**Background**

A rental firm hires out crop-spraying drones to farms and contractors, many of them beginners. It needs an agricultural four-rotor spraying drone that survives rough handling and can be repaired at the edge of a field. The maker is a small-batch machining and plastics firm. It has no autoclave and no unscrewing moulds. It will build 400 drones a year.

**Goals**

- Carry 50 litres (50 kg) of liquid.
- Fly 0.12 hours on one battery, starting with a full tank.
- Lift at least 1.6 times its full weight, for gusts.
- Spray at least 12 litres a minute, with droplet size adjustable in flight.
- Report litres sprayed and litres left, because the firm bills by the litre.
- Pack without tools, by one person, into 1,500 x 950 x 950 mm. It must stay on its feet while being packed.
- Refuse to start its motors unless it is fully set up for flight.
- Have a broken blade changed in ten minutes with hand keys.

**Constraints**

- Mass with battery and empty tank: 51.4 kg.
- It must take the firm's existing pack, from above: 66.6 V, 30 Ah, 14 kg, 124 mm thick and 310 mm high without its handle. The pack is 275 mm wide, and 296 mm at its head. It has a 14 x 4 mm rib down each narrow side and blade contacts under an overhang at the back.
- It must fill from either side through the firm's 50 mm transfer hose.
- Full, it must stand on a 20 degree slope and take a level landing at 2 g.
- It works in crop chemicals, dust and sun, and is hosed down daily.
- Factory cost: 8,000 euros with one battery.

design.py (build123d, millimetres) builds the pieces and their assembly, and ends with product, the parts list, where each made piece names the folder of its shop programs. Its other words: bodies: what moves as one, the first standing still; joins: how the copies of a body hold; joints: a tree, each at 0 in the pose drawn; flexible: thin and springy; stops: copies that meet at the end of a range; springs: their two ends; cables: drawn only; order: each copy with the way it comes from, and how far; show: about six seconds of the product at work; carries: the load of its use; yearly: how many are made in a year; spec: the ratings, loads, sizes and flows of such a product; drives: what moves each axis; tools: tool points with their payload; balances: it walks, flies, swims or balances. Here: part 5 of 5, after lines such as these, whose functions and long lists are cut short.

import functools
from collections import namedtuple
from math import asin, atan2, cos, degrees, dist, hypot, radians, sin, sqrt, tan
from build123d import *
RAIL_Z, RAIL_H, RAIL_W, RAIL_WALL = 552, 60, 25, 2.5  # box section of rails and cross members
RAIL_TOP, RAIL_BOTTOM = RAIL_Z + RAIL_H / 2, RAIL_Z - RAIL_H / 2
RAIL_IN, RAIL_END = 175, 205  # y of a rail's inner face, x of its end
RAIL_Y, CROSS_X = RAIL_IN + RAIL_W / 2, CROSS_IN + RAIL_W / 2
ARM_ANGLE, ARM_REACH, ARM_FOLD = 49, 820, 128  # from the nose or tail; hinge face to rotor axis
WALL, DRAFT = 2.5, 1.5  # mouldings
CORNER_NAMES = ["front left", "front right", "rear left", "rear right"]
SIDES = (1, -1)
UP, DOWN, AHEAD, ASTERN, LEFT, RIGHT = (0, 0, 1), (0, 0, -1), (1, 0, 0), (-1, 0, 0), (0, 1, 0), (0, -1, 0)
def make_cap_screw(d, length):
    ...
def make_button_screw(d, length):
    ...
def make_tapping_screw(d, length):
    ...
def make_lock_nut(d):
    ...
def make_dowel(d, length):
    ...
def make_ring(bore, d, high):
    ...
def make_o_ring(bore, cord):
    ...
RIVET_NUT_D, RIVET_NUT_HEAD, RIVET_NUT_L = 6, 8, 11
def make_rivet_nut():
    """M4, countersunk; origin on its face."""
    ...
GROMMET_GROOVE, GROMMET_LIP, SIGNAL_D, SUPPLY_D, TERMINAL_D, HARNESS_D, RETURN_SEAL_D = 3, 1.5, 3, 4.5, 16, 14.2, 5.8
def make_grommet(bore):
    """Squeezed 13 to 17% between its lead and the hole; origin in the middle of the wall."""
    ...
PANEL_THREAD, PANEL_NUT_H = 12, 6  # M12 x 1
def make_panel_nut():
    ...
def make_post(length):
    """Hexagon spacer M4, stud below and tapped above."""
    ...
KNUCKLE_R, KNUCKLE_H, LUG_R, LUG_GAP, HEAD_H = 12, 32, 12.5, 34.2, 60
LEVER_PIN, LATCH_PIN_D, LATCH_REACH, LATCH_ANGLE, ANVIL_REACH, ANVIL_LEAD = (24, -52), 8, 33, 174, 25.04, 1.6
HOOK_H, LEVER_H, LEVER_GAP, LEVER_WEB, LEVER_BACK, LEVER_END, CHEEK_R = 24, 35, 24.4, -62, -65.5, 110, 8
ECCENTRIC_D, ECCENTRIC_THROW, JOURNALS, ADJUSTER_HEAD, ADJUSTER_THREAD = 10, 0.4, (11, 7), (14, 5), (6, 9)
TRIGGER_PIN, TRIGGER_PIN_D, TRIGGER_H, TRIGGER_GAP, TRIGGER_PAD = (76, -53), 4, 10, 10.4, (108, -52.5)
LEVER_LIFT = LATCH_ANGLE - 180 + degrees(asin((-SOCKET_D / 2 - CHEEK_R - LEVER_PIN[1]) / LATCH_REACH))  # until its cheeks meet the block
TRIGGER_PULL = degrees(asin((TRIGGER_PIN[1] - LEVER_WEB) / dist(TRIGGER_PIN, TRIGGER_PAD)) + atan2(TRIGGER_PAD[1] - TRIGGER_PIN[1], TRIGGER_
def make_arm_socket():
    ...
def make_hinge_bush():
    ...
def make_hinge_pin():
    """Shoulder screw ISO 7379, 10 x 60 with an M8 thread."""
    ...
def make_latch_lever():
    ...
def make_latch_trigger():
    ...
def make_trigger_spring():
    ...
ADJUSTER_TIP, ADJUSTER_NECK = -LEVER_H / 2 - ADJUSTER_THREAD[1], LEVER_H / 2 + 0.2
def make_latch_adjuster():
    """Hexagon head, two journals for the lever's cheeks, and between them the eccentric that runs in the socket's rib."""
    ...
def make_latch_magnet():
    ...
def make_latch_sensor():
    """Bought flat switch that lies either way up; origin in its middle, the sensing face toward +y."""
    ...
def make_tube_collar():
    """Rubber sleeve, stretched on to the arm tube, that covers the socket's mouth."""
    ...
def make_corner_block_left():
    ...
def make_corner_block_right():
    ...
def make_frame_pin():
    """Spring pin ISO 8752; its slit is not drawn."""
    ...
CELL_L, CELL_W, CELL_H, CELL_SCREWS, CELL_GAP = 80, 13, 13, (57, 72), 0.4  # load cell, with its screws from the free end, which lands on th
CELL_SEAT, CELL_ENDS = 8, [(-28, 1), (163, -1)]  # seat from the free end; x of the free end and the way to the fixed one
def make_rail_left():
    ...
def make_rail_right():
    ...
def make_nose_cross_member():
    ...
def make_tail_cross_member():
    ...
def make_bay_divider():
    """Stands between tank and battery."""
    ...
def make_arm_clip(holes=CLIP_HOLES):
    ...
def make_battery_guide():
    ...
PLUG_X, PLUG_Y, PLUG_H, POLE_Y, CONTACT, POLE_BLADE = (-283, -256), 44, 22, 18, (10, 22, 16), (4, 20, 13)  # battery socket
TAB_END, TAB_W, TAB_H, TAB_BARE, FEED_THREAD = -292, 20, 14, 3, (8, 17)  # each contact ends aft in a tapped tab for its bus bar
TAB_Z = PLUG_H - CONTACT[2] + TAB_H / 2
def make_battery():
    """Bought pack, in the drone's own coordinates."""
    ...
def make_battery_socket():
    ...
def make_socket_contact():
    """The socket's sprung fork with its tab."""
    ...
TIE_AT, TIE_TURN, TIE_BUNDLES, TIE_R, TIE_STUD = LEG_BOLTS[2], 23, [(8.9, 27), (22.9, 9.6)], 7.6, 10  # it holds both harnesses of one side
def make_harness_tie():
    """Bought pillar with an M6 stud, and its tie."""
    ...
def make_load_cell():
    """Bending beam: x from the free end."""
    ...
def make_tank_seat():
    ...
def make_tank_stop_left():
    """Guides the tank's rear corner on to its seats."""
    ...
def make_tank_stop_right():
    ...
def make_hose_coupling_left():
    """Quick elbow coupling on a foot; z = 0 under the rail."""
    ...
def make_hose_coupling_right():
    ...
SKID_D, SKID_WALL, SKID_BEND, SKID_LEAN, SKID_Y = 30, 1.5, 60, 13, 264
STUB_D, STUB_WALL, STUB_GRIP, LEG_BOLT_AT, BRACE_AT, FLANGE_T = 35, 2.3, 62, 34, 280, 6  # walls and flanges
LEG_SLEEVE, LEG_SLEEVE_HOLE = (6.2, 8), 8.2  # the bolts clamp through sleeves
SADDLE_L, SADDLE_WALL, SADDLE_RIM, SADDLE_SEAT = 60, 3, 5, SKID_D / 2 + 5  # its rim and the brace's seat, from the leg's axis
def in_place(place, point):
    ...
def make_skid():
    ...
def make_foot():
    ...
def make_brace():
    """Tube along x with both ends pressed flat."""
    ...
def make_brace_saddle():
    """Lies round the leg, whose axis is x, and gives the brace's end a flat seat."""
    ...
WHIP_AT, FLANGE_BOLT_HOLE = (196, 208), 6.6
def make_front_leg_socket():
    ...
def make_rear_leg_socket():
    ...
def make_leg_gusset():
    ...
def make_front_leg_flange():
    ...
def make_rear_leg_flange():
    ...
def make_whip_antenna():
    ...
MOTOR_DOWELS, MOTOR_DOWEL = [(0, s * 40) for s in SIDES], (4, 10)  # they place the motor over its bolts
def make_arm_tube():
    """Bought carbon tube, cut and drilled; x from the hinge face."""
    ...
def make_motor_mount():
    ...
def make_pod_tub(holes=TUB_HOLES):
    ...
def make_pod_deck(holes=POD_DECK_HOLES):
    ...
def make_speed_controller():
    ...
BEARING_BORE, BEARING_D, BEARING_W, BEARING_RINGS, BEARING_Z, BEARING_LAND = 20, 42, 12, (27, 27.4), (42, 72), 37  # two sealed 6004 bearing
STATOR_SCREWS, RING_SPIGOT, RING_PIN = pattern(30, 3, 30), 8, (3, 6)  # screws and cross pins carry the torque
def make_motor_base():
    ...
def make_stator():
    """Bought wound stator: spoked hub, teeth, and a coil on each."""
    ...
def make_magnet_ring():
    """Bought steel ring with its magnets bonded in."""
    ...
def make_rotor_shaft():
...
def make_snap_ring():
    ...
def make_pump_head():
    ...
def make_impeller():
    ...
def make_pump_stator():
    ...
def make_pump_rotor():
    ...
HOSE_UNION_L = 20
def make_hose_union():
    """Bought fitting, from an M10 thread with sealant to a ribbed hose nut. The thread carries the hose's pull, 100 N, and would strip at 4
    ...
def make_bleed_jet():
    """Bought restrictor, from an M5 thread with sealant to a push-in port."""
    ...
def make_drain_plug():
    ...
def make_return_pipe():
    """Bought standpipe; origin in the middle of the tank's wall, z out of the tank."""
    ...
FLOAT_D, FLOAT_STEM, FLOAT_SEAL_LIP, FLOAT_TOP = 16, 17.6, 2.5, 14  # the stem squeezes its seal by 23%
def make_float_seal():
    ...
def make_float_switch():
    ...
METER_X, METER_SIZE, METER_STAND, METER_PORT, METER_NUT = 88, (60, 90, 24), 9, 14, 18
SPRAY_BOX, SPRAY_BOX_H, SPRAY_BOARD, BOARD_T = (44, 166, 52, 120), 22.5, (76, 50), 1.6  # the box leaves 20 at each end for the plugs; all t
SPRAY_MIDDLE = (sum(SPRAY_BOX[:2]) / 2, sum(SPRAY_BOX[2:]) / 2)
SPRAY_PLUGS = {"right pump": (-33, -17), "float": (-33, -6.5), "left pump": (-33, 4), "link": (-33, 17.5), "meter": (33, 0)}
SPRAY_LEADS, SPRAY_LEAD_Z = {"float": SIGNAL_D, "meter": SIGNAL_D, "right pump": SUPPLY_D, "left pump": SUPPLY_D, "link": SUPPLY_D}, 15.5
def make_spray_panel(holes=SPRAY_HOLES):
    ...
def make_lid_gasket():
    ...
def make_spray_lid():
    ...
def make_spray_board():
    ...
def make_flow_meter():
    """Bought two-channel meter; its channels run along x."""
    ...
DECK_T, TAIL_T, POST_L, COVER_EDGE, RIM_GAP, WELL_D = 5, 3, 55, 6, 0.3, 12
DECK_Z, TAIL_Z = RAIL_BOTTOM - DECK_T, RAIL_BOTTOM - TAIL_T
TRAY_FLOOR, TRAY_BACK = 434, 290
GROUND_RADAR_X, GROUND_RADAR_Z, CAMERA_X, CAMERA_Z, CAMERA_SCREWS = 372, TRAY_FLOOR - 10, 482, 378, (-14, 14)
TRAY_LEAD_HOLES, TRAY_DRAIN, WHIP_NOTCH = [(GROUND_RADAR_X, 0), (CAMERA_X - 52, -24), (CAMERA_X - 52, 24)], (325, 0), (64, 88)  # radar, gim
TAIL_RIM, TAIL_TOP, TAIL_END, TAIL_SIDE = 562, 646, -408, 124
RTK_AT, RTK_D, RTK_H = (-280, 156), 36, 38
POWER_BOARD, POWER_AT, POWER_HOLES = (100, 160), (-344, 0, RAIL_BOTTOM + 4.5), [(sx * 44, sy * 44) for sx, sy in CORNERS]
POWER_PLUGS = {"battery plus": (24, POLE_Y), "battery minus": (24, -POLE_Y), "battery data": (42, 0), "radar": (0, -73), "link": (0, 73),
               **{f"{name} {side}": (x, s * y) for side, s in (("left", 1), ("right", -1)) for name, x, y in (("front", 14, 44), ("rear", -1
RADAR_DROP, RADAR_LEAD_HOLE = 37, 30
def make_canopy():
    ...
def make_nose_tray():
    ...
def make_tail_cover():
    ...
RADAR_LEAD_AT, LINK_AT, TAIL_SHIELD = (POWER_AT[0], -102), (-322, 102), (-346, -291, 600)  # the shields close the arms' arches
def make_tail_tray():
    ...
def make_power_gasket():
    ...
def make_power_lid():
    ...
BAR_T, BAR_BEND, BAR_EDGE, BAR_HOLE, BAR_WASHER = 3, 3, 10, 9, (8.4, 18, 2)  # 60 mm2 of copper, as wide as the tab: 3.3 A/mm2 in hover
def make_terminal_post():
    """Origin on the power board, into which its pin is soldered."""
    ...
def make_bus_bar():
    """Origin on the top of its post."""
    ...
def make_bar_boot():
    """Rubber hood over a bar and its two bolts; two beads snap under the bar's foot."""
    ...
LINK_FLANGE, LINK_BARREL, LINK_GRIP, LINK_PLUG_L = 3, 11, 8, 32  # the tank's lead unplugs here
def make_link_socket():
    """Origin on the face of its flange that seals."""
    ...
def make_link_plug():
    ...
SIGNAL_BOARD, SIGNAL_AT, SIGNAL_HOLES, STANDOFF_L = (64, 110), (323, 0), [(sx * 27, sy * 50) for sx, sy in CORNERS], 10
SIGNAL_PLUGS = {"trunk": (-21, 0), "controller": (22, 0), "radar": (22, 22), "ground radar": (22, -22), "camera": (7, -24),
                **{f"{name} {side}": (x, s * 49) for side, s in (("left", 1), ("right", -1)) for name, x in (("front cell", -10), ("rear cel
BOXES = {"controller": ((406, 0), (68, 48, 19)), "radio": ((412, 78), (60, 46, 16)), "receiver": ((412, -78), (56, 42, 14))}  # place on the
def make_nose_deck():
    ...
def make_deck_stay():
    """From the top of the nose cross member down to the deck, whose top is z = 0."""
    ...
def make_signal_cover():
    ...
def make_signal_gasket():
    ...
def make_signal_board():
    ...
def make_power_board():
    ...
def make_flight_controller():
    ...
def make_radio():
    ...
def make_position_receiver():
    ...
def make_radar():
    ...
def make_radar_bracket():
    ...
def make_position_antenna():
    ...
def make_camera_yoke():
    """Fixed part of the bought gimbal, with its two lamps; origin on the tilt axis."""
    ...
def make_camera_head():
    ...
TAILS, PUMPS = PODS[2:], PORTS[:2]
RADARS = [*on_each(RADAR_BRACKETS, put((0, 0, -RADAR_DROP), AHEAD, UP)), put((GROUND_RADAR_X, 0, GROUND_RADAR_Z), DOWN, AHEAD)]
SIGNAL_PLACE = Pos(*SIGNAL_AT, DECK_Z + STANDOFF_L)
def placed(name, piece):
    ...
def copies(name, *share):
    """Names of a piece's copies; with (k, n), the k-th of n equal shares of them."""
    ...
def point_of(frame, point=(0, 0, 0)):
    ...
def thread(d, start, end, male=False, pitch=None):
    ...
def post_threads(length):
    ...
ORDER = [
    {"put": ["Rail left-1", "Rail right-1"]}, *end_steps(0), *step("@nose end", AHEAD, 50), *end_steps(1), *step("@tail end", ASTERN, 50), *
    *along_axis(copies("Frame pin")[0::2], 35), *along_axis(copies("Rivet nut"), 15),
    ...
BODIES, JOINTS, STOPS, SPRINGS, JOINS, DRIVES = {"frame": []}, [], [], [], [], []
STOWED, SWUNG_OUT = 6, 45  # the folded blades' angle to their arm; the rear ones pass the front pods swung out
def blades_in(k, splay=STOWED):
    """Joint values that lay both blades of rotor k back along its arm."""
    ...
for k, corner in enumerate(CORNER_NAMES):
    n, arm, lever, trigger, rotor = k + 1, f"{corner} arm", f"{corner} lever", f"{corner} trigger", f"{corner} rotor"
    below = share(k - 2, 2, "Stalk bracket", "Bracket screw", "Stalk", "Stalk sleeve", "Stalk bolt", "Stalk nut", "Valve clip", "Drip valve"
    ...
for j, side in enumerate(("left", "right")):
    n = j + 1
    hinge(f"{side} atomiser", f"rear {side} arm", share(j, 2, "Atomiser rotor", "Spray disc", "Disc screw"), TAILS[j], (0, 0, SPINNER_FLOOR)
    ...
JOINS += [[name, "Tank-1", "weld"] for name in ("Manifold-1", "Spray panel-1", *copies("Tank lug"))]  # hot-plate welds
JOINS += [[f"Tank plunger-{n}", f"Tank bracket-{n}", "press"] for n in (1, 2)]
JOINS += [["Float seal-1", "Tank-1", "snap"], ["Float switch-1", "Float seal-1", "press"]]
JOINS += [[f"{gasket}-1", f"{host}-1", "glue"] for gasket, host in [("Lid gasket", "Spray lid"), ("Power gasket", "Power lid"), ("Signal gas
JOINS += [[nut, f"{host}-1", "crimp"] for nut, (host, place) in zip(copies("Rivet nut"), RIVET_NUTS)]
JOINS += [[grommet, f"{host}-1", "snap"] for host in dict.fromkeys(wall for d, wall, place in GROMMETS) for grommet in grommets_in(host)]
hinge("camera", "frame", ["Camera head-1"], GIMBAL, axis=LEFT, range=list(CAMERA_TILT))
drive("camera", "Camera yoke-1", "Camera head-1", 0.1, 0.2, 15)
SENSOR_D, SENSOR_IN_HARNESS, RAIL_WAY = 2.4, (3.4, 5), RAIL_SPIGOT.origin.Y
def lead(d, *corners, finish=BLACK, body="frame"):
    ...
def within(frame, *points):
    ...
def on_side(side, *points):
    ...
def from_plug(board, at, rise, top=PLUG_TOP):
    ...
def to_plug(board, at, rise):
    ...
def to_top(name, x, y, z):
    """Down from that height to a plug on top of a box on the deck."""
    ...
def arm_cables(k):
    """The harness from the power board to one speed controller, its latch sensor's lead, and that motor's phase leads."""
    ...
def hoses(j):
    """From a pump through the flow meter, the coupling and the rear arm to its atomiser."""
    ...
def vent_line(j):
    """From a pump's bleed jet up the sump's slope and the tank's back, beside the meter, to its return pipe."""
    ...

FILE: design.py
def side_leads(j):
    """Load cells, antennas and the pump of one side."""
    side, name, top = SIDES[j], ("left", "right")[j], RAIL_TOP + 1.8
    leads = []
    for cell, x, rise in (("front cell", 88, 3.2), ("rear cell", 46, 0)):
        way = on_side(side, (x, RAIL_Y - CELL_W / 2, top + 5), (x + 5, RAIL_IN - 1, top + rise), (196, RAIL_IN - 1, top + rise), (254, 122, top + rise), (296, 76, top + rise))
        leads.append(lead(SIGNAL_D, *way, *to_plug(SIGNAL_PLACE, SIGNAL_PLUGS[f"{cell} {name}"], 44)))
    radio = (BOXES["radio"][0][0] - 13 - 7 * side, BOXES["radio"][0][1] - BOXES["radio"][1][1] / 2)
    leads.append(lead(2.5, *on_side(side, (WHIP_AT[0], WHIP_AT[1] - 5, 510), (WHIP_AT[0], 166, 512), (250, 104, 512), (280, 76, 510), (330, 76, 509)), (radio[0], 38, 506), (radio[0], 38, 531), (*radio, 531)))
    receiver = (BOXES["receiver"][0][0] - BOXES["receiver"][1][0] / 2, BOXES["receiver"][0][1] + 12 * side, 530)
    leads.append(lead(2.5, *on_side(side, (RTK_AT[0], RTK_AT[1], TAIL_TOP - 9), (RTK_AT[0], RTK_AT[1], 622), (-232, 178, 612), (-226, RAIL_WAY + 1, RAIL_Z + 7.5), (224, RAIL_WAY + 1, RAIL_Z + 7.5), (232, 178, 590), (240, 174, 630), (296, 116, 626)),
                      (350, receiver[1], 560), (364, receiver[1], 530), receiver))
    u, v = SPRAY_PLUGS[f"{name} pump"]
    across = [(-78, -90, 250), (-78, 55, 275)] if side < 0 else []  # between the hoses and the sump
    leads.append(lead(SUPPLY_D, *within(PUMPS[j], (HEAD_D / 2 - 2, 0, HEAD_Z[1] + 34), (80, 0, HEAD_Z[1] + 34)), *across, (-104, SPRAY_MIDDLE[1] + v, 330), *to_box(v)))
    return leads


def to_box(v):
    """Up the tank's back, and through a grommet into the spray board's box."""
    return within(BACK, (0, SPRAY_MIDDLE[1] + v, 12), (SPRAY_BOX[0] - 16, SPRAY_MIDDLE[1] + v, SPRAY_LEAD_Z), (SPRAY_MIDDLE[0] - SPRAY_BOARD[0] / 2, SPRAY_MIDDLE[1] + v, SPRAY_LEAD_Z))


def nose_leads():
    rising = lambda name, x, y, z: [(x, y, 500), (x, y, z), *to_plug(SIGNAL_PLACE, SIGNAL_PLUGS[name], z - DECK_Z - STANDOFF_L - BOARD_T)]
    from_camera = lambda x, y: [(CAMERA_X - 17, y * 27 / 24, TRAY_FLOOR - 32), (x, y, TRAY_FLOOR - 32), (x, y, 460)]
    radar, gimbal, video = TRAY_LEAD_HOLES
    return [lead(SIGNAL_D, *from_plug(SIGNAL_PLACE, SIGNAL_PLUGS["controller"], 34), *to_top("controller", -24, 0, 563)),
            *[lead(SIGNAL_D, *to_top("controller", 8, s * 14, 556)[::-1], *to_top(name, 2, 0, 556)) for name, s in zip(("radio", "receiver"), SIDES)],
            lead(SIGNAL_D, *within(RADARS[0], (0, 0, 0), (0, 0, -40)), *rising("radar", 380, 30.5, 563)),
            lead(SIGNAL_D, (*radar, GROUND_RADAR_Z), (*radar, 460), *rising("ground radar", 380, -30.5, 563)),
            lead(SIGNAL_D, *from_camera(*gimbal), *rising("camera", 392, -30.5, 572)),
            lead(SIGNAL_D, *from_camera(*video), (432, 30.5, 500), (432, 30.5, 552), *to_top("radio", 20, 0, 552))]


def tail_leads():
    power, z = Pos(POWER_AT), RAIL_TOP + PLUG_H / 2
    rising = lambda name, to: from_plug(power, POWER_PLUGS[name], to - POWER_AT[2] - BOARD_T)
    meter, loop = SPRAY_MIDDLE[1] + SPRAY_PLUGS["meter"][1], SPRAY_BOX[1] + 16
    return [lead(SIGNAL_D, *rising("battery data", z), (PLUG_X[0], 0, z)),
            lead(SIGNAL_D, *rising("radar", 570), (*RADAR_LEAD_AT, 570), (*RADAR_LEAD_AT, TAIL_Z - RADAR_DROP), *within(RADARS[1], (0, 0, -26), (0, 0, 0))),
            lead(SUPPLY_D, *rising("link", 575), (*LINK_AT, 575), (*LINK_AT, TAIL_Z + LINK_BARREL)),
            lead(SUPPLY_D, (*LINK_AT, TAIL_Z - LINK_FLANGE - LINK_PLUG_L), (*LINK_AT, 464), (-262, 118, 464), (-232, 150, 464), (-140, 150, 440), (-108, 144, 390), (-108, 104, 376), *to_box(SPRAY_PLUGS["link"][1])[1:]),
            lead(SIGNAL_D, *within(FLOAT, (0, 0, FLOAT_TOP), (0, 0, 28)), (-44, 138, 252), (-104, SPRAY_MIDDLE[1] + SPRAY_PLUGS["float"][1], 330), *to_box(SPRAY_PLUGS["float"][1])),
            lead(SIGNAL_D, *within(BACK, (METER_X + METER_SIZE[0] / 2, 36, 22), (loop, 36, 18), (loop, meter, SPRAY_LEAD_Z), (SPRAY_MIDDLE[0] + SPRAY_BOARD[0] / 2, meter, SPRAY_LEAD_Z)))]


CABLES = [*[c for k in range(4) for c in arm_cables(k)], *[c for j in (0, 1) for c in [*hoses(j), vent_line(j), *side_leads(j)]], *nose_leads(), *tail_leads()]

if __name__ == "__main__":
    assembly = Compound(children=[
        *placed("Corner block left", make_corner_block_left()),  # Corner block left

        *placed("Corner block right", make_corner_block_right()),  # Corner block right
        *placed("Rail left", make_rail_left()),  # Rail left
        *placed("Rail right", make_rail_right()),  # Rail right
        *placed("Nose cross member", make_nose_cross_member()),  # Nose cross member
        *placed("Tail cross member", make_tail_cross_member()),  # Tail cross member
        *placed("Frame screw", make_button_screw(8, 16)),  # Frame screw
        *placed("Frame pin", make_frame_pin()),  # Frame pin
        *placed("Bay divider", make_bay_divider()),  # Bay divider
        *placed("Divider screw", make_button_screw(4, 12)),  # Divider screw
        *placed("Battery guide", make_battery_guide()),  # Battery guide
        *placed("Guide screw", make_button_screw(4, 12)),  # Guide screw
        *placed("Arm clip", make_arm_clip()),  # Arm clip
        *placed("Clip screw", make_button_screw(4, 16)),  # Clip screw
        *placed("Rivet nut", make_rivet_nut()),  # Rivet nut
        *placed("Load cell", make_load_cell()),  # Load cell
        *placed("Cell screw", make_button_screw(4, 25)),  # Cell screw
        *placed("Tank seat", make_tank_seat()),  # Tank seat
        *placed("Seat screw", make_button_screw(4, 12)),  # Seat screw
        *placed("Tank stop left", make_tank_stop_left()),  # Tank stop left
        *placed("Tank stop right", make_tank_stop_right()),  # Tank stop right
        *placed("Stop screw", make_button_screw(4, 16)),  # Stop screw
        *placed("Harness tie", make_harness_tie()),  # Harness tie
        *placed("Hose coupling left", make_hose_coupling_left()),  # Hose coupling left
        *placed("Hose coupling right", make_hose_coupling_right()),  # Hose coupling right
        *placed("Coupling screw", make_button_screw(4, 12)),  # Coupling screw
        *placed("Battery socket", make_battery_socket()),  # Battery socket
        *placed("Socket contact", make_socket_contact()),  # Socket contact
        *placed("Socket screw", make_button_screw(4, 16)),  # Socket screw
        *placed("Battery", make_battery()),  # Battery
        *placed("Skid", make_skid()),  # Skid
        *placed("Foot", make_foot()),  # Foot
        *placed("Front leg socket", make_front_leg_socket()),  # Front leg socket
        *placed("Rear leg socket", make_rear_leg_socket()),  # Rear leg socket
        *placed("Front leg flange", make_front_leg_flange()),  # Front leg flange
        *placed("Rear leg flange", make_rear_leg_flange()),  # Rear leg flange
        *placed("Leg gusset", make_leg_gusset()),  # Leg gusset
        *placed("Flange screw", make_cap_screw(6, 16)),  # Flange screw
        *placed("Leg sleeve", make_ring(*LEG_SLEEVE, STUB_D)),  # Leg sleeve
        *placed("Leg bolt", make_button_screw(6, 45)),  # Leg bolt
        *placed("Leg nut", make_lock_nut(6)),  # Leg nut
        *placed("Brace", make_brace()),  # Brace
        *placed("Brace saddle", make_brace_saddle()),  # Brace saddle
        *placed("Brace sleeve", make_ring(*LEG_SLEEVE, SKID_D / 2 + SADDLE_SEAT)),  # Brace sleeve
        *placed("Brace bolt", make_button_screw(6, 45)),  # Brace bolt
        *placed("Brace nut", make_lock_nut(6)),  # Brace nut
        *placed("Whip antenna", make_whip_antenna()),  # Whip antenna
        *placed("Arm socket", make_arm_socket()),  # Arm socket
        *placed("Hinge bush", make_hinge_bush()),  # Hinge bush
        *placed("Hinge pin", make_hinge_pin()),  # Hinge pin
        *placed("Hinge nut", make_lock_nut(8)),  # Hinge nut
        *placed("Socket clamp screw", make_cap_screw(5, 40)),  # Socket clamp screw
        *placed("Socket clamp nut", make_lock_nut(5)),  # Socket clamp nut
        *placed("Socket cross bolt", make_cap_screw(5, 70)),  # Socket cross bolt
        *placed("Socket cross nut", make_lock_nut(5)),  # Socket cross nut
        *placed("Latch lever", make_latch_lever()),  # Latch lever
        *placed("Latch trigger", make_latch_trigger()),  # Latch trigger
        *placed("Trigger spring", make_trigger_spring()),  # Trigger spring
        *placed("Latch adjuster", make_latch_adjuster()),  # Latch adjuster
        *placed("Adjuster nut", make_lock_nut(ADJUSTER_THREAD[0])),  # Adjuster nut
        *placed("Latch anvil", make_dowel(LATCH_PIN_D, HOOK_H)),  # Latch anvil
        *placed("Latch pin", make_dowel(LATCH_PIN_D, LEVER_H)),  # Latch pin
        *placed("Trigger pin", make_dowel(TRIGGER_PIN_D, LEVER_H)),  # Trigger pin
        *placed("Latch magnet", make_latch_magnet()),  # Latch magnet
        *placed("Latch sensor", make_latch_sensor()),  # Latch sensor
        *placed("Sensor screw", make_button_screw(3, 12)),  # Sensor screw
        *placed("Arm tube", make_arm_tube()),  # Arm tube
        *placed("Tube collar", make_tube_collar()),  # Tube collar
        *placed("Motor mount", make_motor_mount()),  # Motor mount
        *placed("Motor dowel", make_dowel(*MOTOR_DOWEL)),  # Motor dowel
        *placed("Mount clamp screw", make_cap_screw(5, 25)),  # Mount clamp screw
        *placed("Mount cross bolt", make_cap_screw(5, 70)),  # Mount cross bolt
        *placed("Mount cross nut", make_lock_nut(5)),  # Mount cross nut
        *placed("Pod tub", make_pod_tub()),  # Pod tub
        *placed("Tub screw", make_button_screw(4, 10)),  # Tub screw
        *placed("Pod deck", make_pod_deck()),  # Pod deck
        *placed("Pod screw", make_tapping_screw(2.9, 9.5)),  # Pod screw
        *placed("Speed controller", make_speed_controller()),  # Speed controller
        *placed("Controller screw", make_tapping_screw(2.9, 13)),  # Controller screw
        *placed("Motor base", make_motor_base()),  # Motor base
        *placed("Motor bolt", make_cap_screw(6, 14)),  # Motor bolt
        *placed("Stator", make_stator()),  # Stator
        *placed("Stator screw", make_cap_screw(4, 35)),  # Stator screw
        *placed("Magnet ring", make_magnet_ring()),  # Magnet ring
        *placed("Ring pin", make_ring(RING_PIN[0] - 1.2, *RING_PIN)),  # Ring pin
        *placed("Bearing outer ring", make_ring(BEARING_RINGS[1], BEARING_D, BEARING_W)),  # Bearing outer ring
        *placed("Bearing inner ring", make_ring(BEARING_BORE, BEARING_RINGS[0], BEARING_W)),  # Bearing inner ring
        *placed("Bearing sleeve", make_bearing_sleeve()),  # Bearing sleeve
        *placed("Rotor shaft", make_rotor_shaft()),  # Rotor shaft
        *placed("Bell cap", make_bell_cap()),  # Bell cap
        *placed("Bell screw", make_cap_screw(5, 8)),  # Bell screw
        *placed("Shaft retainer", make_shaft_retainer()),  # Shaft retainer
        *placed("Retainer screw", make_button_screw(8, 16)),  # Retainer screw
        *placed("Blade hub", make_blade_hub()),  # Blade hub
        *placed("Hub screw", make_cap_screw(6, 14)),  # Hub screw
        *placed("Blade bush", make_blade_bush()),  # Blade bush
        *placed("Friction washer", make_friction_washer()),  # Friction washer
        *placed("Thrust ring", make_thrust_ring()),  # Thrust ring
        *placed("Wave spring", make_wave_spring()),  # Wave spring
        *placed("Blade CW", make_blade_cw()),  # Blade CW
        *placed("Blade CCW", make_blade_ccw()),  # Blade CCW
        *placed("Blade core CW", make_blade_core_cw()),  # Blade core CW
        *placed("Blade core CCW", make_blade_core_ccw()),  # Blade core CCW
        *placed("Blade clamp", make_blade_clamp()),  # Blade clamp
        *placed("Clamp screw", make_button_screw(5, 12)),  # Clamp screw
        *placed("Pivot bolt", make_cap_screw(8, 35)),  # Pivot bolt
        *placed("Stalk bracket", make_stalk_bracket()),  # Stalk bracket
        *placed("Bracket screw", make_button_screw(4, 16)),  # Bracket screw
        *placed("Stalk", make_stalk()),  # Stalk
        *placed("Stalk sleeve", make_ring(*STALK_SLEEVE)),  # Stalk sleeve
        *placed("Stalk bolt", make_button_screw(4, 45)),  # Stalk bolt
        *placed("Stalk nut", make_lock_nut(4)),  # Stalk nut
        *placed("Valve clip", make_valve_clip()),  # Valve clip
        *placed("Drip valve", make_drip_valve()),  # Drip valve
        *placed("Atomiser cap", make_atomiser_cap()),  # Atomiser cap
        *placed("Atomiser cap screw", make_cap_screw(3, 10)),  # Atomiser cap screw
        *placed("Atomiser body", make_atomiser_body()),  # Atomiser body
        *placed("Atomiser stator", make_atomiser_stator()),  # Atomiser stator
        *placed("Atomiser rotor", make_atomiser_rotor()),  # Atomiser rotor
        *placed("Shaft seal", make_ring(SPINNER_SHAFT, SEAL_D, SEAL_W)),  # Shaft seal
        *placed("Feed elbow", make_feed_elbow()),  # Feed elbow
        *placed("Disc hood", make_disc_hood()),  # Disc hood
        *placed("Hood screw", make_cap_screw(3, 35)),  # Hood screw
        *placed("Spray disc", make_spray_disc()),  # Spray disc
        *placed("Disc screw", make_button_screw(4, 10)),  # Disc screw
        *placed("Tank lug", make_tank_lug()),  # Tank lug
        *placed("Tank bracket", make_tank_bracket()),  # Tank bracket
        *placed("Tank plunger", make_tank_plunger()),  # Tank plunger
        *placed("Catch screw", make_button_screw(4, 12)),  # Catch screw
        *placed("Tank", make_tank()),  # Tank
        *placed("Filler neck", make_filler_neck()),  # Filler neck
        *placed("Filler basket", make_filler_basket()),  # Filler basket
        *placed("Cap gasket", make_cap_gasket()),  # Cap gasket
        *placed("Filler cap", make_filler_cap()),  # Filler cap
        *placed("Cap vent", make_cap_vent()),  # Cap vent
        *placed("Manifold", make_manifold()),  # Manifold
        *placed("Float seal", make_float_seal()),  # Float seal
        *placed("Float switch", make_float_switch()),  # Float switch
        *placed("Sump strainer", make_sump_strainer()),  # Sump strainer
        *placed("Strainer plug", make_strainer_plug()),  # Strainer plug
        *placed("Union nut", make_union_nut()),  # Union nut
        *placed("Port O-ring", make_o_ring(*PORT_RING)),  # Port O-ring
        *placed("Snap ring", make_snap_ring()),  # Snap ring
        *placed("Pump head", make_pump_head()),  # Pump head
        *placed("Pump O-ring", make_o_ring(*HEAD_RING)),  # Pump O-ring
        *placed("Impeller", make_impeller()),  # Impeller
        *placed("Impeller screw", make_button_screw(3, 8)),  # Impeller screw
        *placed("Pump stator", make_pump_stator()),  # Pump stator
        *placed("Pump rotor", make_pump_rotor()),  # Pump rotor
        *placed("Pump screw", make_tapping_screw(2.9, 13)),  # Pump screw
        *placed("Hose union", make_hose_union()),  # Hose union
        *placed("Bleed jet", make_bleed_jet()),  # Bleed jet
        *placed("Drain plug", make_drain_plug()),  # Drain plug
        *placed("Return grommet", make_grommet(RETURN_SEAL_D)),  # Return grommet
        *placed("Return pipe", make_return_pipe()),  # Return pipe
        *placed("Spray panel", make_spray_panel()),  # Spray panel
        *placed("Flow meter", make_flow_meter()),  # Flow meter
        *placed("Meter screw", make_tapping_screw(2.9, 9.5)),  # Meter screw
        *placed("Spray board", make_spray_board()),  # Spray board
        *placed("Spray board screw", make_tapping_screw(2.9, 9.5)),  # Spray board screw
        *placed("Lid gasket", make_lid_gasket()),  # Lid gasket
        *placed("Spray lid", make_spray_lid()),  # Spray lid
        *placed("Lid screw", make_tapping_screw(2.9, 9.5)),  # Lid screw
        *placed("Signal grommet", make_grommet(SIGNAL_D)),  # Signal grommet
        *placed("Supply grommet", make_grommet(SUPPLY_D)),  # Supply grommet
        *placed("Feed grommet", make_grommet(TERMINAL_D)),  # Feed grommet
        *placed("Harness grommet", make_grommet(HARNESS_D)),  # Harness grommet
        *placed("Link socket", make_link_socket()),  # Link socket
        *placed("Link plug", make_link_plug()),  # Link plug
        *placed("Nose deck", make_nose_deck()),  # Nose deck
        *placed("Tail tray", make_tail_tray()),  # Tail tray
        *placed("Deck screw", make_button_screw(4, 16)),  # Deck screw
        *placed("Board standoff", make_ring(3, 4.2, STANDOFF_L)),  # Board standoff
        *placed("Signal board", make_signal_board()),  # Signal board
        *placed("Signal board screw", make_button_screw(3, 6)),  # Signal board screw
        *placed("Signal gasket", make_signal_gasket()),  # Signal gasket
        *placed("Signal cover", make_signal_cover()),  # Signal cover
        *placed("Signal cover screw", make_button_screw(3, 10)),  # Signal cover screw
        *placed("Deck stay", make_deck_stay()),  # Deck stay
        *placed("Stay head screw", make_button_screw(4, 12)),  # Stay head screw
        *placed("Stay foot screw", make_button_screw(4, 8)),  # Stay foot screw
        *placed("Power board", make_power_board()),  # Power board
        *placed("Power board screw", make_tapping_screw(2.9, 6.5)),  # Power board screw
        *placed("Power gasket", make_power_gasket()),  # Power gasket
        *placed("Power lid", make_power_lid()),  # Power lid
        *placed("Power lid screw", make_tapping_screw(2.9, 13)),  # Power lid screw
        *placed("Terminal post", make_terminal_post()),  # Terminal post
        *placed("Bus bar", make_bus_bar()),  # Bus bar
        *placed("Bar washer", make_ring(*BAR_WASHER)),  # Bar washer
        *placed("Bar bolt", make_cap_screw(8, 20)),  # Bar bolt
        *placed("Bar boot", make_bar_boot()),  # Bar boot
        *placed("Flight controller", make_flight_controller()),  # Flight controller
        *placed("Radio", make_radio()),  # Radio
        *placed("Position receiver", make_position_receiver()),  # Position receiver
        *placed("Box screw", make_button_screw(3, 6)),  # Box screw
        *placed("Radar bracket", make_radar_bracket()),  # Radar bracket
        *placed("Nose bracket screw", make_button_screw(3, 8)),  # Nose bracket screw
        *placed("Tail bracket screw", make_button_screw(3, 6)),  # Tail bracket screw
        *placed("Radar", make_radar()),  # Radar
        *placed("Radar screw", make_button_screw(3, 6)),  # Radar screw
        *placed("Ground radar screw", make_tapping_screw(2.9, 9.5)),  # Ground radar screw
        *placed("Camera yoke", make_camera_yoke()),  # Camera yoke
        *placed("Camera head", make_camera_head()),  # Camera head
        *placed("Camera screw", make_tapping_screw(2.9, 13)),  # Camera screw
        *placed("Long post", make_post(2 * POST_L)),  # Long post
        *placed("Cover post", make_post(POST_L)),  # Cover post
        *placed("Post nut", make_lock_nut(4)),  # Post nut
        *placed("Canopy", make_canopy()),  # Canopy
        *placed("Nose tray", make_nose_tray()),  # Nose tray
        *placed("Tail cover", make_tail_cover()),  # Tail cover
        *placed("Cover screw", make_button_screw(4, 10)),  # Cover screw
        *placed("Position antenna", make_position_antenna()),  # Position antenna
        *placed("Panel nut", make_panel_nut()),  # Panel nut
    ])

BLEED_STUD = thread(BLEED_THREAD[0], (0, 0, 0), (0, 0, -BLEED_THREAD[1]), True)
SPRAYING = {**{f"{corner} rotor": 1080 for corner in CORNER_NAMES}, **{f"{side} {unit}": 1440 for side in ("left", "right") for unit in ("pump", "atomiser")}}


def turned_on(values):
    return {joint: SPRAYING.get(joint, 0) + value for joint, value in values.items()}


def fastener(size):
    """Stainless A2, black-oxidised."""
    return {"bought": size, "material": "stainless steel 304", "finish": "blackened steel"}


product = {
    "name": "Spraying drone",
    "yearly": 400,
    "pieces": {
        "Corner block left": {"folder": "corner_block_left", "material": "aluminium 6061-T6", "finish": "#323336 anodised"},
        "Corner block right": {"folder": "corner_block_right", "material": "aluminium 6061-T6", "finish": "#323336 anodised"},
        "Rail left": {"folder": "rail_left", "material": "aluminium 6063-T6", "finish": "#222325 anodised"},
        "Rail right": {"folder": "rail_right", "material": "aluminium 6063-T6", "finish": "#222325 anodised"},
        "Nose cross member": {"folder": "nose_cross_member", "material": "aluminium 6063-T6", "finish": "#222325 anodised"},
        "Tail cross member": {"folder": "tail_cross_member", "material": "aluminium 6063-T6", "finish": "#222325 anodised"},
        "Frame screw": fastener("ISO7380 M8x16"),
        "Frame pin": {"bought": "spring pin ISO 8752 8 x 32, stainless", "material": "stainless spring steel 301", "finish": "stainless steel", "grams": 7.3},
        "Bay divider": {"folder": "bay_divider", "material": "aluminium 5052-H32", "finish": "#222325 anodised"},
        "Divider screw": fastener("ISO7380 M4x12"),
        "Battery guide": {"folder": "battery_guide", "material": "PA6-GF30", "finish": "black plastic"},
        "Guide screw": fastener("ISO7380 M4x12"),
        "Arm clip": {"folder": "arm_clip", "material": "TPU", "finish": "#2c2d2f plastic"},
        "Clip screw": fastener("ISO7380 M4x16"),
        "Rivet nut": {"bought": "blind rivet nut M4, countersunk, knurled", "material": "stainless steel 304", "finish": "stainless steel", "grams": 1.2, "threads": [thread(4, (0, 0, 0), (0, 0, -RIVET_NUT_L))]},
        "Load cell": {"bought": "load cell, stainless bending beam 100 kg, 80 x 13 x 13", "material": "stainless steel 420", "finish": "#222325 paint", "grams": 85, "threads": [thread(4, (CELL_SEAT, 0, CELL_H), (CELL_SEAT, 0, CELL_GAP))]},
        "Cell screw": fastener("ISO7380 M4x25"),
        "Tank seat": {"folder": "tank_seat", "material": "aluminium 6061-T6", "finish": "#222325 anodised"},
        "Seat screw": fastener("ISO7380 M4x12"),
        "Tank stop left": {"folder": "tank_stop_left", "material": "PA6-GF30", "finish": "#3a3b3d plastic"},
        "Tank stop right": {"folder": "tank_stop_right", "material": "PA6-GF30", "finish": "#3a3b3d plastic"},
        "Stop screw": fastener("ISO7380 M4x16"),
        "Harness tie": {"bought": "cable tie pillar M6 with tie", "material": "PA6", "finish": "black plastic", "grams": 4, "threads": [thread(6, (0, 0, 0), (0, 0, -TIE_STUD), True)]},
        "Hose coupling left": {"bought": "quick elbow coupling 12 mm with foot, left-hand", "material": "acetal (POM)", "finish": "white plastic", "grams": 16},
        "Hose coupling right": {"bought": "quick elbow coupling 12 mm with foot, right-hand", "material": "acetal (POM)", "finish": "white plastic", "grams": 16},
        "Coupling screw": fastener("ISO7380 M4x12"),
        "Battery socket": {"bought": "blade battery socket 100 V 300 A, 600 A peak, with M8 tabs and three data contacts", "material": "PBT-GF30 V0", "finish": "black plastic", "grams": 70},
        "Socket contact": {"bought": "blade battery socket 100 V 300 A, 600 A peak, with M8 tabs and three data contacts", "material": "copper", "finish": "silver", "grams": 58,
                           "threads": [thread(FEED_THREAD[0], (TAB_END + CROSS_X, 0, TAB_Z), (TAB_END + CROSS_X + FEED_THREAD[1], 0, TAB_Z))]},
        "Socket screw": fastener("ISO7380 M4x16"),
        "Battery": {"bought": "lithium battery 18S 66.6 V 30 Ah with CAN management and protection board, 600 A fuse, thermistors, switch and catches", "material": "PC-ABS V0", "finish": "#c6c7c9 plastic", "grams": 14000},
        "Skid": {"folder": "skid", "material": "aluminium 6063-T6", "finish": "#46484b paint"},
        "Foot": {"folder": "foot", "material": "rubber EPDM", "finish": "#55575a plastic"},
        "Front leg socket": {"folder": "front_leg_socket", "material": "aluminium 6061-T6", "finish": "#3c3d40 paint"},
        "Rear leg socket": {"folder": "rear_leg_socket", "material": "aluminium 6061-T6", "finish": "#3c3d40 paint"},
        "Front leg flange": {"folder": "front_leg_flange", "material": "aluminium 6061-T6", "finish": "#3c3d40 paint"},
        "Rear leg flange": {"folder": "rear_leg_flange", "material": "aluminium 6061-T6", "finish": "#3c3d40 paint"},
        "Leg gusset": {"folder": "leg_gusset", "material": "aluminium 6061-T6", "finish": "#3c3d40 paint"},
        "Flange screw": fastener("ISO4762 M6x16"),
        "Leg sleeve": {"bought": "spacer sleeve 8 x 6.2 x 35, stainless", "material": "stainless steel 304", "finish": "stainless steel", "grams": 5.6},
        "Leg bolt": fastener("ISO7380 M6x45"),
        "Leg nut": fastener("ISO7040 M6"),
        "Brace": {"folder": "brace", "material": "aluminium 6063-T6", "finish": "#77797c paint"},
        "Brace saddle": {"folder": "brace_saddle", "material": "PA6-GF30", "finish": "#6b6d70 plastic"},
        "Brace sleeve": {"bought": "spacer sleeve 8 x 6.2 x 35, stainless", "material": "stainless steel 304", "finish": "stainless steel", "grams": 5.6},
        "Brace bolt": fastener("ISO7380 M6x45"),
        "Brace nut": fastener("ISO7040 M6"),
        "Whip antenna": {"bought": "whip antenna 2.4 GHz, M6 foot", "material": "TPU", "finish": "#4a4c4f plastic", "grams": 14, "threads": [thread(6, (0, 0, 0), (0, 0, FLANGE_T), True)]},
        "Arm socket": {"folder": "arm_socket", "material": "aluminium 6061-T6", "finish": "#46484b anodised"},
        "Hinge bush": {"folder": "hinge_bush", "material": "phosphor bronze", "finish": "bronze"},
        "Hinge pin": {"bought": "shoulder screw ISO 7379 10 x 60, hardened and ground stainless", "material": "stainless steel 420", "finish": "stainless steel", "grams": 52, "threads": [thread(8, (0, 0, 0.2 - HEAD_H), (0, 0, -HEAD_H - 13), True)]},
        "Hinge nut": fastener("ISO7040 M8"),
        "Socket clamp screw": fastener("ISO4762 M5x40"),
        "Socket clamp nut": fastener("ISO7040 M5"),
        "Socket cross bolt": fastener("ISO4762 M5x70"),
        "Socket cross nut": fastener("ISO7040 M5"),
        "Latch lever": {"folder": "latch_lever", "material": "aluminium 7075-T6", "finish": "#323336 anodised"},
        "Latch trigger": {"folder": "latch_trigger", "material": "aluminium 7075-T6", "finish": "#323336 anodised"},
        "Trigger spring": {"folder": "trigger_spring", "material": "stainless steel 304", "finish": "stainless steel"},
        "Latch adjuster": {"folder": "latch_adjuster", "material": "alloy steel 42CrMo4", "finish": "zinc steel", "threads": [thread(ADJUSTER_THREAD[0], (0, 0, ADJUSTER_TIP), (0, 0, 0.5 - LEVER_H / 2), True)]},
        "Adjuster nut": fastener("ISO7040 M6"),
        "Latch anvil": {"bought": "dowel pin ISO 8734 8 x 24, hardened and ground stainless", "material": "stainless steel 420", "finish": "stainless steel", "grams": 9.3},
        "Latch pin": {"bought": "dowel pin ISO 8734 8 x 35, hardened and ground stainless", "material": "stainless steel 420", "finish": "stainless steel", "grams": 13.6},
        "Trigger pin": {"bought": "ISO2338 4x35", "material": "stainless steel 303", "finish": "stainless steel"},
        "Latch magnet": {"bought": "MAGNET 3x2"},
        "Latch sensor": {"bought": "potted programmable Hall switch 12 V, either pole, on at 66 mT and off at 57 mT (75% and 65% of the taught field)", "material": "PBT-GF30", "finish": "black plastic", "grams": 4},
        "Sensor screw": fastener("ISO7380 M3x12"),
        "Arm tube": {"bought": "carbon tube 50 x 46 x 835, drilled", "material": "carbon fibre", "finish": "#6f7174 plastic", "grams": 385},
        "Tube collar": {"folder": "tube_collar", "material": "rubber EPDM", "finish": "#55575a plastic"},
        "Motor mount": {"folder": "motor_mount", "material": "aluminium 6061-T6", "finish": "#222325 anodised"},
        "Motor dowel": {"bought": "ISO2338 4x10", "material": "stainless steel 303", "finish": "stainless steel"},
        "Mount clamp screw": fastener("ISO4762 M5x25"),
        "Mount cross bolt": fastener("ISO4762 M5x70"),
        "Mount cross nut": fastener("ISO7040 M5"),
        "Pod tub": {"folder": "pod_tub", "material": "PA6-GF30", "finish": "#58595c plastic"},
        "Tub screw": fastener("ISO7380 M4x10"),
        "Pod deck": {"folder": "pod_deck", "material": "PA6-GF30", "finish": "#58595c plastic"},
        "Pod screw": fastener("TAPPING 2.9x9.5"),
        "Speed controller": {"bought": "potted FOC speed controller 18S 80 A, 200 A peak, CAN, with sealed plugs and a 12 V switch input", "material": "aluminium", "finish": "#55575a paint", "grams": 330},
        "Controller screw": fastener("TAPPING 2.9x13"),
        "Motor base": {"folder": "motor_base", "material": "aluminium 6061-T6", "finish": "#222325 anodised"},
        "Motor bolt": fastener("ISO4762 M6x14"),
        "Stator": {"bought": "frameless outrunner motor 138 x 25, 45 rpm/V, 75 V 10.9 kW peak", "material": "copper", "finish": "copper", "grams": 1250},
        "Stator screw": fastener("ISO4762 M4x35"),
        "Magnet ring": {"bought": "frameless outrunner motor 138 x 25, 45 rpm/V, 75 V 10.9 kW peak", "material": "steel", "finish": "#4b4d50 paint", "grams": 595},
        "Ring pin": {"bought": "spring pin ISO 8752 3 x 6, stainless", "material": "stainless spring steel 301", "finish": "stainless steel", "grams": 0.2},
        "Bearing outer ring": {"bought": "BEARING 6004", "grams": 44},
        "Bearing inner ring": {"bought": "BEARING 6004", "grams": 25},
        "Bearing sleeve": {"folder": "bearing_sleeve", "material": "aluminium 7075-T6", "finish": "aluminium"},
        "Rotor shaft": {"folder": "rotor_shaft", "material": "alloy steel 42CrMo4", "finish": "zinc steel"},
        "Bell cap": {"folder": "bell_cap", "material": "aluminium 7075-T6", "finish": "#606265 anodised"},
        "Bell screw": fastener("ISO4762 M5x8"),
        "Shaft retainer": {"folder": "shaft_retainer", "material": "stainless steel 304", "finish": "stainless steel"},
        "Retainer screw": fastener("ISO7380 M8x16"),
        "Blade hub": {"folder": "blade_hub", "material": "aluminium 7075-T6", "finish": "#55575a anodised"},
        "Hub screw": fastener("ISO4762 M6x14"),
        "Blade bush": {"folder": "blade_bush", "material": "stainless steel 303", "finish": "stainless steel"},
        "Friction washer": {"folder": "friction_washer", "material": "acetal (POM)", "finish": "white plastic"},
        "Thrust ring": {"folder": "thrust_ring", "material": "acetal (POM)", "finish": "white plastic"},
        "Wave spring": {"bought": "single-turn wave spring 22 x 16.5 x 0.3, free height 2.79, 62 N at 1.57", "material": "stainless spring steel 301", "finish": "stainless steel", "grams": 0.4, "flexible": True},
        "Blade CW": {"folder": "blade_cw", "material": "PA6-GF30", "finish": "#6b6d70 plastic"},
        "Blade CCW": {"folder": "blade_ccw", "material": "PA6-GF30", "finish": "#6b6d70 plastic"},
        "Blade core CW": {"folder": "blade_core_cw", "material": "PA6-GF30", "finish": "#6b6d70 plastic"},
        "Blade core CCW": {"folder": "blade_core_ccw", "material": "PA6-GF30", "finish": "#6b6d70 plastic"},
        "Blade clamp": {"folder": "blade_clamp", "material": "aluminium 7075-T6", "finish": "#a9abae anodised"},
        "Clamp screw": fastener("ISO7380 M5x12"),
        "Pivot bolt": fastener("ISO4762 M8x35"),
        "Stalk bracket": {"folder": "stalk_bracket", "material": "PA6-GF30", "finish": "#77797c plastic"},
        "Bracket screw": fastener("ISO7380 M4x16"),
        "Stalk": {"folder": "stalk", "material": "aluminium 6061-T6", "finish": "#77797c anodised", "threads": [thread(STALK_D, (0, 0, STALK_Z[1]), (0, 0, STALK_Z[1] + STALK_THREAD), True, STALK_PITCH)]},
        "Stalk sleeve": {"bought": "spacer sleeve 6 x 4.2 x 36, stainless", "material": "stainless steel 304", "finish": "stainless steel", "grams": 4},
        "Stalk bolt": fastener("ISO7380 M4x45"),
        "Stalk nut": fastener("ISO10511 M4"),
        "Valve clip": {"folder": "valve_clip", "material": "TPU", "finish": "#4a4c4f plastic"},
        "Drip valve": {"bought": "in-line anti-drip check valve 12 mm, 0.2 bar", "material": "PP", "finish": "#8f9194 plastic", "grams": 18},
        "Atomiser cap": {"folder": "atomiser_cap", "material": "aluminium 6061-T6", "finish": "#6b6d70 anodised", "threads": [thread(STALK_D, (0, 0, SPINNER_CAP[1]), (0, 0, STALK_Z[1]), pitch=STALK_PITCH)]},
        "Atomiser cap screw": fastener("ISO4762 M3x10"),
        "Atomiser body": {"folder": "atomiser_body", "material": "aluminium 6061-T6", "finish": "#6b6d70 anodised"},
        "Atomiser stator": {"bought": "sealed brushless motor 42 x 34 with driver and PWM speed input, 75 V 500 W peak, 15000 rpm", "material": "steel", "finish": "#222325 paint", "grams": 150, "threads": [thread(3, (*at, SPINNER_FLOOR), (*at, SPINNER_FLOOR + 7)) for at in HOOD_SCREWS]},
        "Atomiser rotor": {"bought": "sealed brushless motor 42 x 34 with driver and PWM speed input, 75 V 500 W peak, 15000 rpm", "material": "stainless steel 420", "finish": "stainless steel", "grams": 60, "threads": [thread(4, (0, 0, DISC_Z + WALL), (0, 0, DISC_Z + WALL + 10))]},
        "Shaft seal": {"bought": "lip seal 8 x 16 x 5 FKM", "material": "rubber FKM", "finish": "black rubber", "grams": 1.5},
        "Feed elbow": {"bought": "push-in elbow 12 mm, stainless, M10 with thread sealant", "material": "stainless steel 316", "finish": "#77797c paint", "grams": 38, "threads": [thread(10, (SPINNER_D / 2, 0, FEED_Z), (SPINNER_D / 2 - 7, 0, FEED_Z), True)]},
        "Disc hood": {"folder": "disc_hood", "material": "PA6-GF30", "finish": "#77797c plastic"},
        "Hood screw": fastener("ISO4762 M3x35"),
        "Spray disc": {"folder": "spray_disc", "material": "acetal (POM)", "finish": "#6b6d70 plastic"},
        "Disc screw": fastener("ISO7380 M4x10"),
        "Tank lug": {"folder": "tank_lug", "material": "HDPE", "finish": "#ececee plastic"},
        "Tank bracket": {"folder": "tank_bracket", "material": "aluminium 5052-H32", "finish": "#222325 anodised"},
        "Tank plunger": {"bought": "press-in retractable plunger, 8 mm pin, 10 mm stroke, without rest position, stainless", "material": "stainless steel 303", "finish": "stainless steel", "grams": 30},
        "Catch screw": fastener("ISO7380 M4x12"),
        "Tank": {"folder": "tank", "material": "HDPE", "finish": "#ececee plastic"},
        "Filler neck": {"folder": "filler_neck", "material": "HDPE", "finish": "#ececee plastic", "threads": [thread(NECK_D, (0, 0, NECK_THREAD[1]), (0, 0, NECK_THREAD[0]), True, NECK_PITCH)]},
        "Filler basket": {"bought": "filler strainer basket 89 mm, 50 mesh", "material": "PP", "finish": "white plastic", "grams": 22},
        "Cap gasket": {"folder": "cap_gasket", "material": "rubber EPDM", "finish": "black rubber"},
        "Filler cap": {"folder": "filler_cap", "material": "PP", "finish": "#8f9194 plastic", "threads": [thread(NECK_D, (0, 0, NECK_THREAD[0]), (0, 0, FILLER_SEAT - GASKET_GROOVE[1]), pitch=NECK_PITCH)]},
        "Cap vent": {"bought": "tank breather valve 12 mm with its seal", "material": "PP", "finish": "#4a4c4f plastic", "grams": 4},
        "Manifold": {"folder": "manifold", "material": "HDPE", "finish": "#dcdcde plastic", "threads": [thread(PORT_D, *(in_place(OUTLET.inverse() * port, (0, 0, z)) for z in (0, -PORT_THREAD)), True, PORT_PITCH) for port in PORTS]},
        "Float seal": {"bought": "compression seal 23 mm for a float switch, FKM", "material": "rubber FKM", "finish": "black rubber", "grams": 5},
        "Float switch": {"bought": "side-entry float switch for a 23 mm hole, 24 V", "material": "PP", "finish": "black plastic", "grams": 16},
        "Sump strainer": {"bought": "mesh strainer 30 x 61, 80 mesh", "material": "stainless steel 316", "finish": "stainless steel", "grams": 9},
        "Strainer plug": {"folder": "strainer_plug", "material": "acetal (POM)", "finish": "#4a4c4f plastic"},
        "Union nut": {"folder": "union_nut", "material": "PA6-GF30", "finish": "#3a3b3d plastic", "threads": [thread(PORT_D, (0, 0, 0.5 - PORT_THREAD), (0, 0, -1), pitch=PORT_PITCH)]},
        "Port O-ring": {"bought": "ORING 28.7x2", "material": "rubber FKM"},
        "Snap ring": {"bought": "snap ring without lugs 30.3 x 37 x 1.5 for a 32 mm shaft, stainless", "material": "stainless spring steel 301", "finish": "stainless steel", "grams": 4, "flexible": True},
        "Pump head": {"folder": "pump_head", "material": "acetal (POM)", "finish": "#4a4c4f plastic"},
        "Pump O-ring": {"bought": "ORING 45x1.5", "material": "rubber FKM"},
        "Impeller": {"folder": "impeller", "material": "PPS-GF40", "finish": "#b9a57a plastic"},
        "Impeller screw": {"bought": "ISO7380 M3x8", "material": "stainless steel 316", "finish": "stainless steel"},
        "Pump stator": {"bought": "sealed brushless pump motor 46 x 52 with driver and shaft seal, 75 V 60 W", "material": "aluminium", "finish": "#55575a paint", "grams": 190},
        "Pump rotor": {"bought": "sealed brushless pump motor 46 x 52 with driver and shaft seal, 75 V 60 W", "material": "stainless steel 316", "finish": "stainless steel", "grams": 60, "threads": [thread(3, (0, 0, SHAFT_TIP), (0, 0, SHAFT_TIP + 8))]},
        "Pump screw": fastener("TAPPING 2.9x13"),
        "Hose union": {"bought": "hose union 12 mm, stainless with a plastic nut, M10 with thread sealant", "material": "stainless steel 316", "finish": "#3a3b3d plastic", "grams": 14, "threads": [thread(10, (0, 0, 0), (0, 0, -8), True)]},
        "Bleed jet": {"bought": "push-in restrictor 4 mm with a 1 mm orifice, stainless, M5 with thread sealant", "material": "stainless steel 316", "finish": "stainless steel", "grams": 5, "threads": [BLEED_STUD]},
        "Drain plug": {"bought": "blanking plug M5 with thread sealant, stainless", "material": "stainless steel 316", "finish": "stainless steel", "grams": 2.5, "threads": [BLEED_STUD]},
        "Return grommet": {"bought": "tank grommet for a 6 mm pipe in a 10 mm hole, FKM", "material": "rubber FKM", "finish": "black rubber", "grams": 0.7},
        "Return pipe": {"bought": "standpipe 6 x 4 x 130 with a 4 mm push-in port", "material": "PP", "finish": "white plastic", "grams": 3},
        "Spray panel": {"folder": "spray_panel", "material": "HDPE", "finish": "#ececee plastic"},
        "Flow meter": {"bought": "two-channel ultrasonic flow meter 12 V, 2 x 10 L/min", "material": "PA6-GF30", "finish": "#3a3b3d plastic", "grams": 170},
        "Meter screw": fastener("TAPPING 2.9x9.5"),
        "Spray board": {"folder": "spray_board", "material": "FR4", "finish": "green"},
        "Spray board screw": fastener("TAPPING 2.9x9.5"),
        "Lid gasket": {"folder": "lid_gasket", "material": "foam", "finish": "black rubber"},
        "Spray lid": {"folder": "spray_lid", "material": "aluminium 5052-H32", "finish": "#222325 anodised"},
        "Lid screw": fastener("TAPPING 2.9x9.5"),
        "Signal grommet": {"bought": "grommet for a 3 mm lead in a 7 mm hole, EPDM", "material": "rubber EPDM", "finish": "black rubber", "grams": 0.3},
        "Supply grommet": {"bought": "grommet for a 4.5 mm lead in an 8 mm hole, EPDM", "material": "rubber EPDM", "finish": "black rubber", "grams": 0.4},
        "Feed grommet": {"bought": "grommet 16 mm for a 20 mm hole, EPDM", "material": "rubber EPDM", "finish": "black rubber", "grams": 1.1},
        "Harness grommet": {"bought": "grommet for a potted 14 mm harness in an 18 mm hole, EPDM", "material": "rubber EPDM", "finish": "black rubber", "grams": 1},
        "Link socket": {"bought": "sealed panel socket M12, 5 poles, 125 V 4 A", "material": "brass", "finish": "nickel", "grams": 14, "threads": [thread(PANEL_THREAD, (0, 0, 0), (0, 0, LINK_BARREL), True, 1), thread(PANEL_THREAD, (0, 0, -LINK_FLANGE), (0, 0, -LINK_FLANGE - LINK_GRIP), True, 1)]},
        "Link plug": {"bought": "sealed cable plug M12, 5 poles, 125 V 4 A", "material": "PBT-GF30", "finish": "black plastic", "grams": 12, "threads": [thread(PANEL_THREAD, (0, 0, 0), (0, 0, -LINK_GRIP - 1), pitch=1)]},
        "Nose deck": {"folder": "nose_deck", "material": "aluminium 6061-T6", "finish": "#222325 anodised"},
        "Tail tray": {"folder": "tail_tray", "material": "PA6-GF30 V0", "finish": "#4f5053 plastic"},
        "Deck screw": fastener("ISO7380 M4x16"),
        "Board standoff": {"bought": "STANDOFF M3x10"},
        "Signal board": {"folder": "signal_board", "material": "FR4", "finish": "green"},
        "Signal board screw": fastener("ISO7380 M3x6"),

        "Signal gasket": {"folder": "signal_gasket", "material": "foam", "finish": "black rubber"},
        "Signal cover": {"folder": "signal_cover", "material": "PC", "finish": "clear"},
        "Signal cover screw": fastener("ISO7380 M3x10"),
        "Deck stay": {"folder": "deck_stay", "material": "aluminium 5052-H32", "finish": "#222325 anodised"},
        "Stay head screw": fastener("ISO7380 M4x12"),
        "Stay foot screw": fastener("ISO7380 M4x8"),
        "Power board": {"folder": "power_board", "material": "FR4", "finish": "green"},
        "Power board screw": fastener("TAPPING 2.9x6.5"),
        "Power gasket": {"folder": "power_gasket", "material": "foam", "finish": "black rubber"},
        "Power lid": {"folder": "power_lid", "material": "aluminium 5052-H32", "finish": "#222325 anodised"},
        "Power lid screw": fastener("TAPPING 2.9x13"),
        "Terminal post": {"folder": "terminal_post", "material": "brass C360", "finish": "silver"},
        "Bus bar": {"folder": "bus_bar", "material": "copper", "finish": "silver"},
        "Bar washer": {"bought": "conical spring washer DIN 6796 for M8, stainless, drawn pressed flat", "material": "stainless spring steel 301", "finish": "stainless steel", "grams": 3.1},
        "Bar bolt": fastener("ISO4762 M8x20"),
        "Bar boot": {"folder": "bar_boot", "material": "rubber EPDM", "finish": "black rubber"},
        "Flight controller": {"bought": "sealed flight controller 5 W, two inputs of 12 to 80 V, three damped inertial units, two barometers, two isolated CAN ports", "material": "aluminium", "finish": "#222325 paint", "grams": 95},
        "Radio": {"bought": "sealed control and video radio 2.4 GHz 12 V 6 W, Ethernet input", "material": "aluminium", "finish": "#55575a paint", "grams": 70},
        "Position receiver": {"bought": "sealed RTK positioning receiver 12 V 2 W", "material": "aluminium", "finish": "#222325 paint", "grams": 50},
        "Box screw": fastener("ISO7380 M3x6"),
        "Radar bracket": {"folder": "radar_bracket", "material": "aluminium 5052-H32", "finish": "#222325 anodised"},
        "Nose bracket screw": fastener("ISO7380 M3x8"),
        "Tail bracket screw": fastener("ISO7380 M3x6"),
        "Radar": {"bought": "sealed 24 GHz radar 12 V 2 W, CAN, range 0.5 to 50 m", "material": "PBT-GF30", "finish": "#2c2d2f plastic", "grams": 80},
        "Radar screw": fastener("ISO7380 M3x6"),
        "Ground radar screw": fastener("TAPPING 2.9x9.5"),
        "Camera yoke": {"bought": "one-axis gimbal camera 1080p with Ethernet output and two lamps, servo 12 V 14 W", "material": "PA6-GF30", "finish": "#4a4c4f plastic", "grams": 110},
        "Camera head": {"bought": "one-axis gimbal camera 1080p with Ethernet output and two lamps, servo 12 V 14 W", "material": "aluminium", "finish": "#55575a paint", "grams": 55},
        "Camera screw": fastener("TAPPING 2.9x13"),
        "Long post": {"bought": "hexagon spacer M4 x 110, aluminium", "material": "aluminium", "finish": "aluminium", "grams": 12, "threads": post_threads(2 * POST_L)},
        "Cover post": {"bought": "hexagon spacer M4 x 55, aluminium", "material": "aluminium", "finish": "aluminium", "grams": 6, "threads": post_threads(POST_L)},
        "Post nut": fastener("ISO10511 M4"),
        "Canopy": {"folder": "canopy", "material": "ASA", "finish": "#8f9194 plastic"},
        "Nose tray": {"folder": "nose_tray", "material": "ASA", "finish": "#6b6d70 plastic"},
        "Tail cover": {"folder": "tail_cover", "material": "ASA", "finish": "#6b6d70 plastic"},
        "Cover screw": fastener("ISO7380 M4x10"),
        "Position antenna": {"bought": "helix GNSS antenna 36 x 38, M12 stud", "material": "ASA", "finish": "#77797c plastic", "grams": 28, "threads": [thread(PANEL_THREAD, (0, 0, 0), (0, 0, -10), True, 1)]},
        "Panel nut": {"bought": "thin nut M12 x 1", "material": "brass", "finish": "nickel", "grams": 7, "threads": [thread(PANEL_THREAD, (0, 0, 0), (0, 0, PANEL_NUT_H), pitch=1)]},
    },
    "bodies": BODIES,
    "joins": JOINS,
    "joints": JOINTS,
    "stops": STOPS,
    "springs": SPRINGS,
    "drives": DRIVES,
    "cables": CABLES,
    "order": ORDER,
    "balances": True,
    "tools": [{"on": "Tank-1", "at": [NECK_X, 0, RAIL_Z], "payload_kg": 50}],  # the liquid, as one load at the tank's middle
    "carries": [{"on": copies("Tank seat"), "newtons": 540}],  # the full tank with its pumps
    "show": [
        {"move": {**SPRAYING, "camera": 60}, "seconds": 3, "steady": True},
        {"move": turned_on({"camera": 0, **blades_in(0), **blades_in(1), **blades_in(2, SWUNG_OUT), **blades_in(3, SWUNG_OUT)}), "seconds": 0.8},
        {"move": {f"{corner} trigger": TRIGGER_PULL for corner in CORNER_NAMES}, "seconds": 0.2},
        {"move": {f"{corner} lever": LEVER_LIFT for corner in CORNER_NAMES}, "seconds": 0.3},
        # One side after the other: both front arms folded and both rear arms open would leave little weight on the front feet
        *[{"move": {f"{end} {side} arm": ARM_FOLD}, "seconds": 0.5} for side in ("left", "right") for end in ("front", "rear")],
        {"move": turned_on({**blades_in(2), **blades_in(3)}), "seconds": 0.4},
    ],
    "spec": {"grams": 51400, "volts": 66.6, "run_hours": 0.12,
             "flows": [*[{"of": "water", "bar": 0.1, "in": point_of(NECKS[0], (0, 0, -90)), "out": point_of(pump, (0, 0, HEAD_Z[0])), "bore": 4} for pump in PUMPS],  # from the tank to each impeller's eye
                       *[{"of": "water", "bar": PUMP_BAR, "in": point_of(pump, (CHAMBER_D / 2 + 1, 0, HEAD_OUTLET_Z)), "out": point_of(pump, (HEAD_D / 2 + HOSE_UNION_L - 2, 0, HEAD_OUTLET_Z)), "bore": 4}
                         for pump in PUMPS]],  # from its rim to the union; hoses carry it on to the discs, and are listed as cables
             "loads": [*[{"on": f"Blade hub-{n}", "newtons": 490, "way": list(UP)} for n in range(1, 5)], *[{"in": head, "bar": PUMP_BAR} for head in copies("Pump head")]]},
}
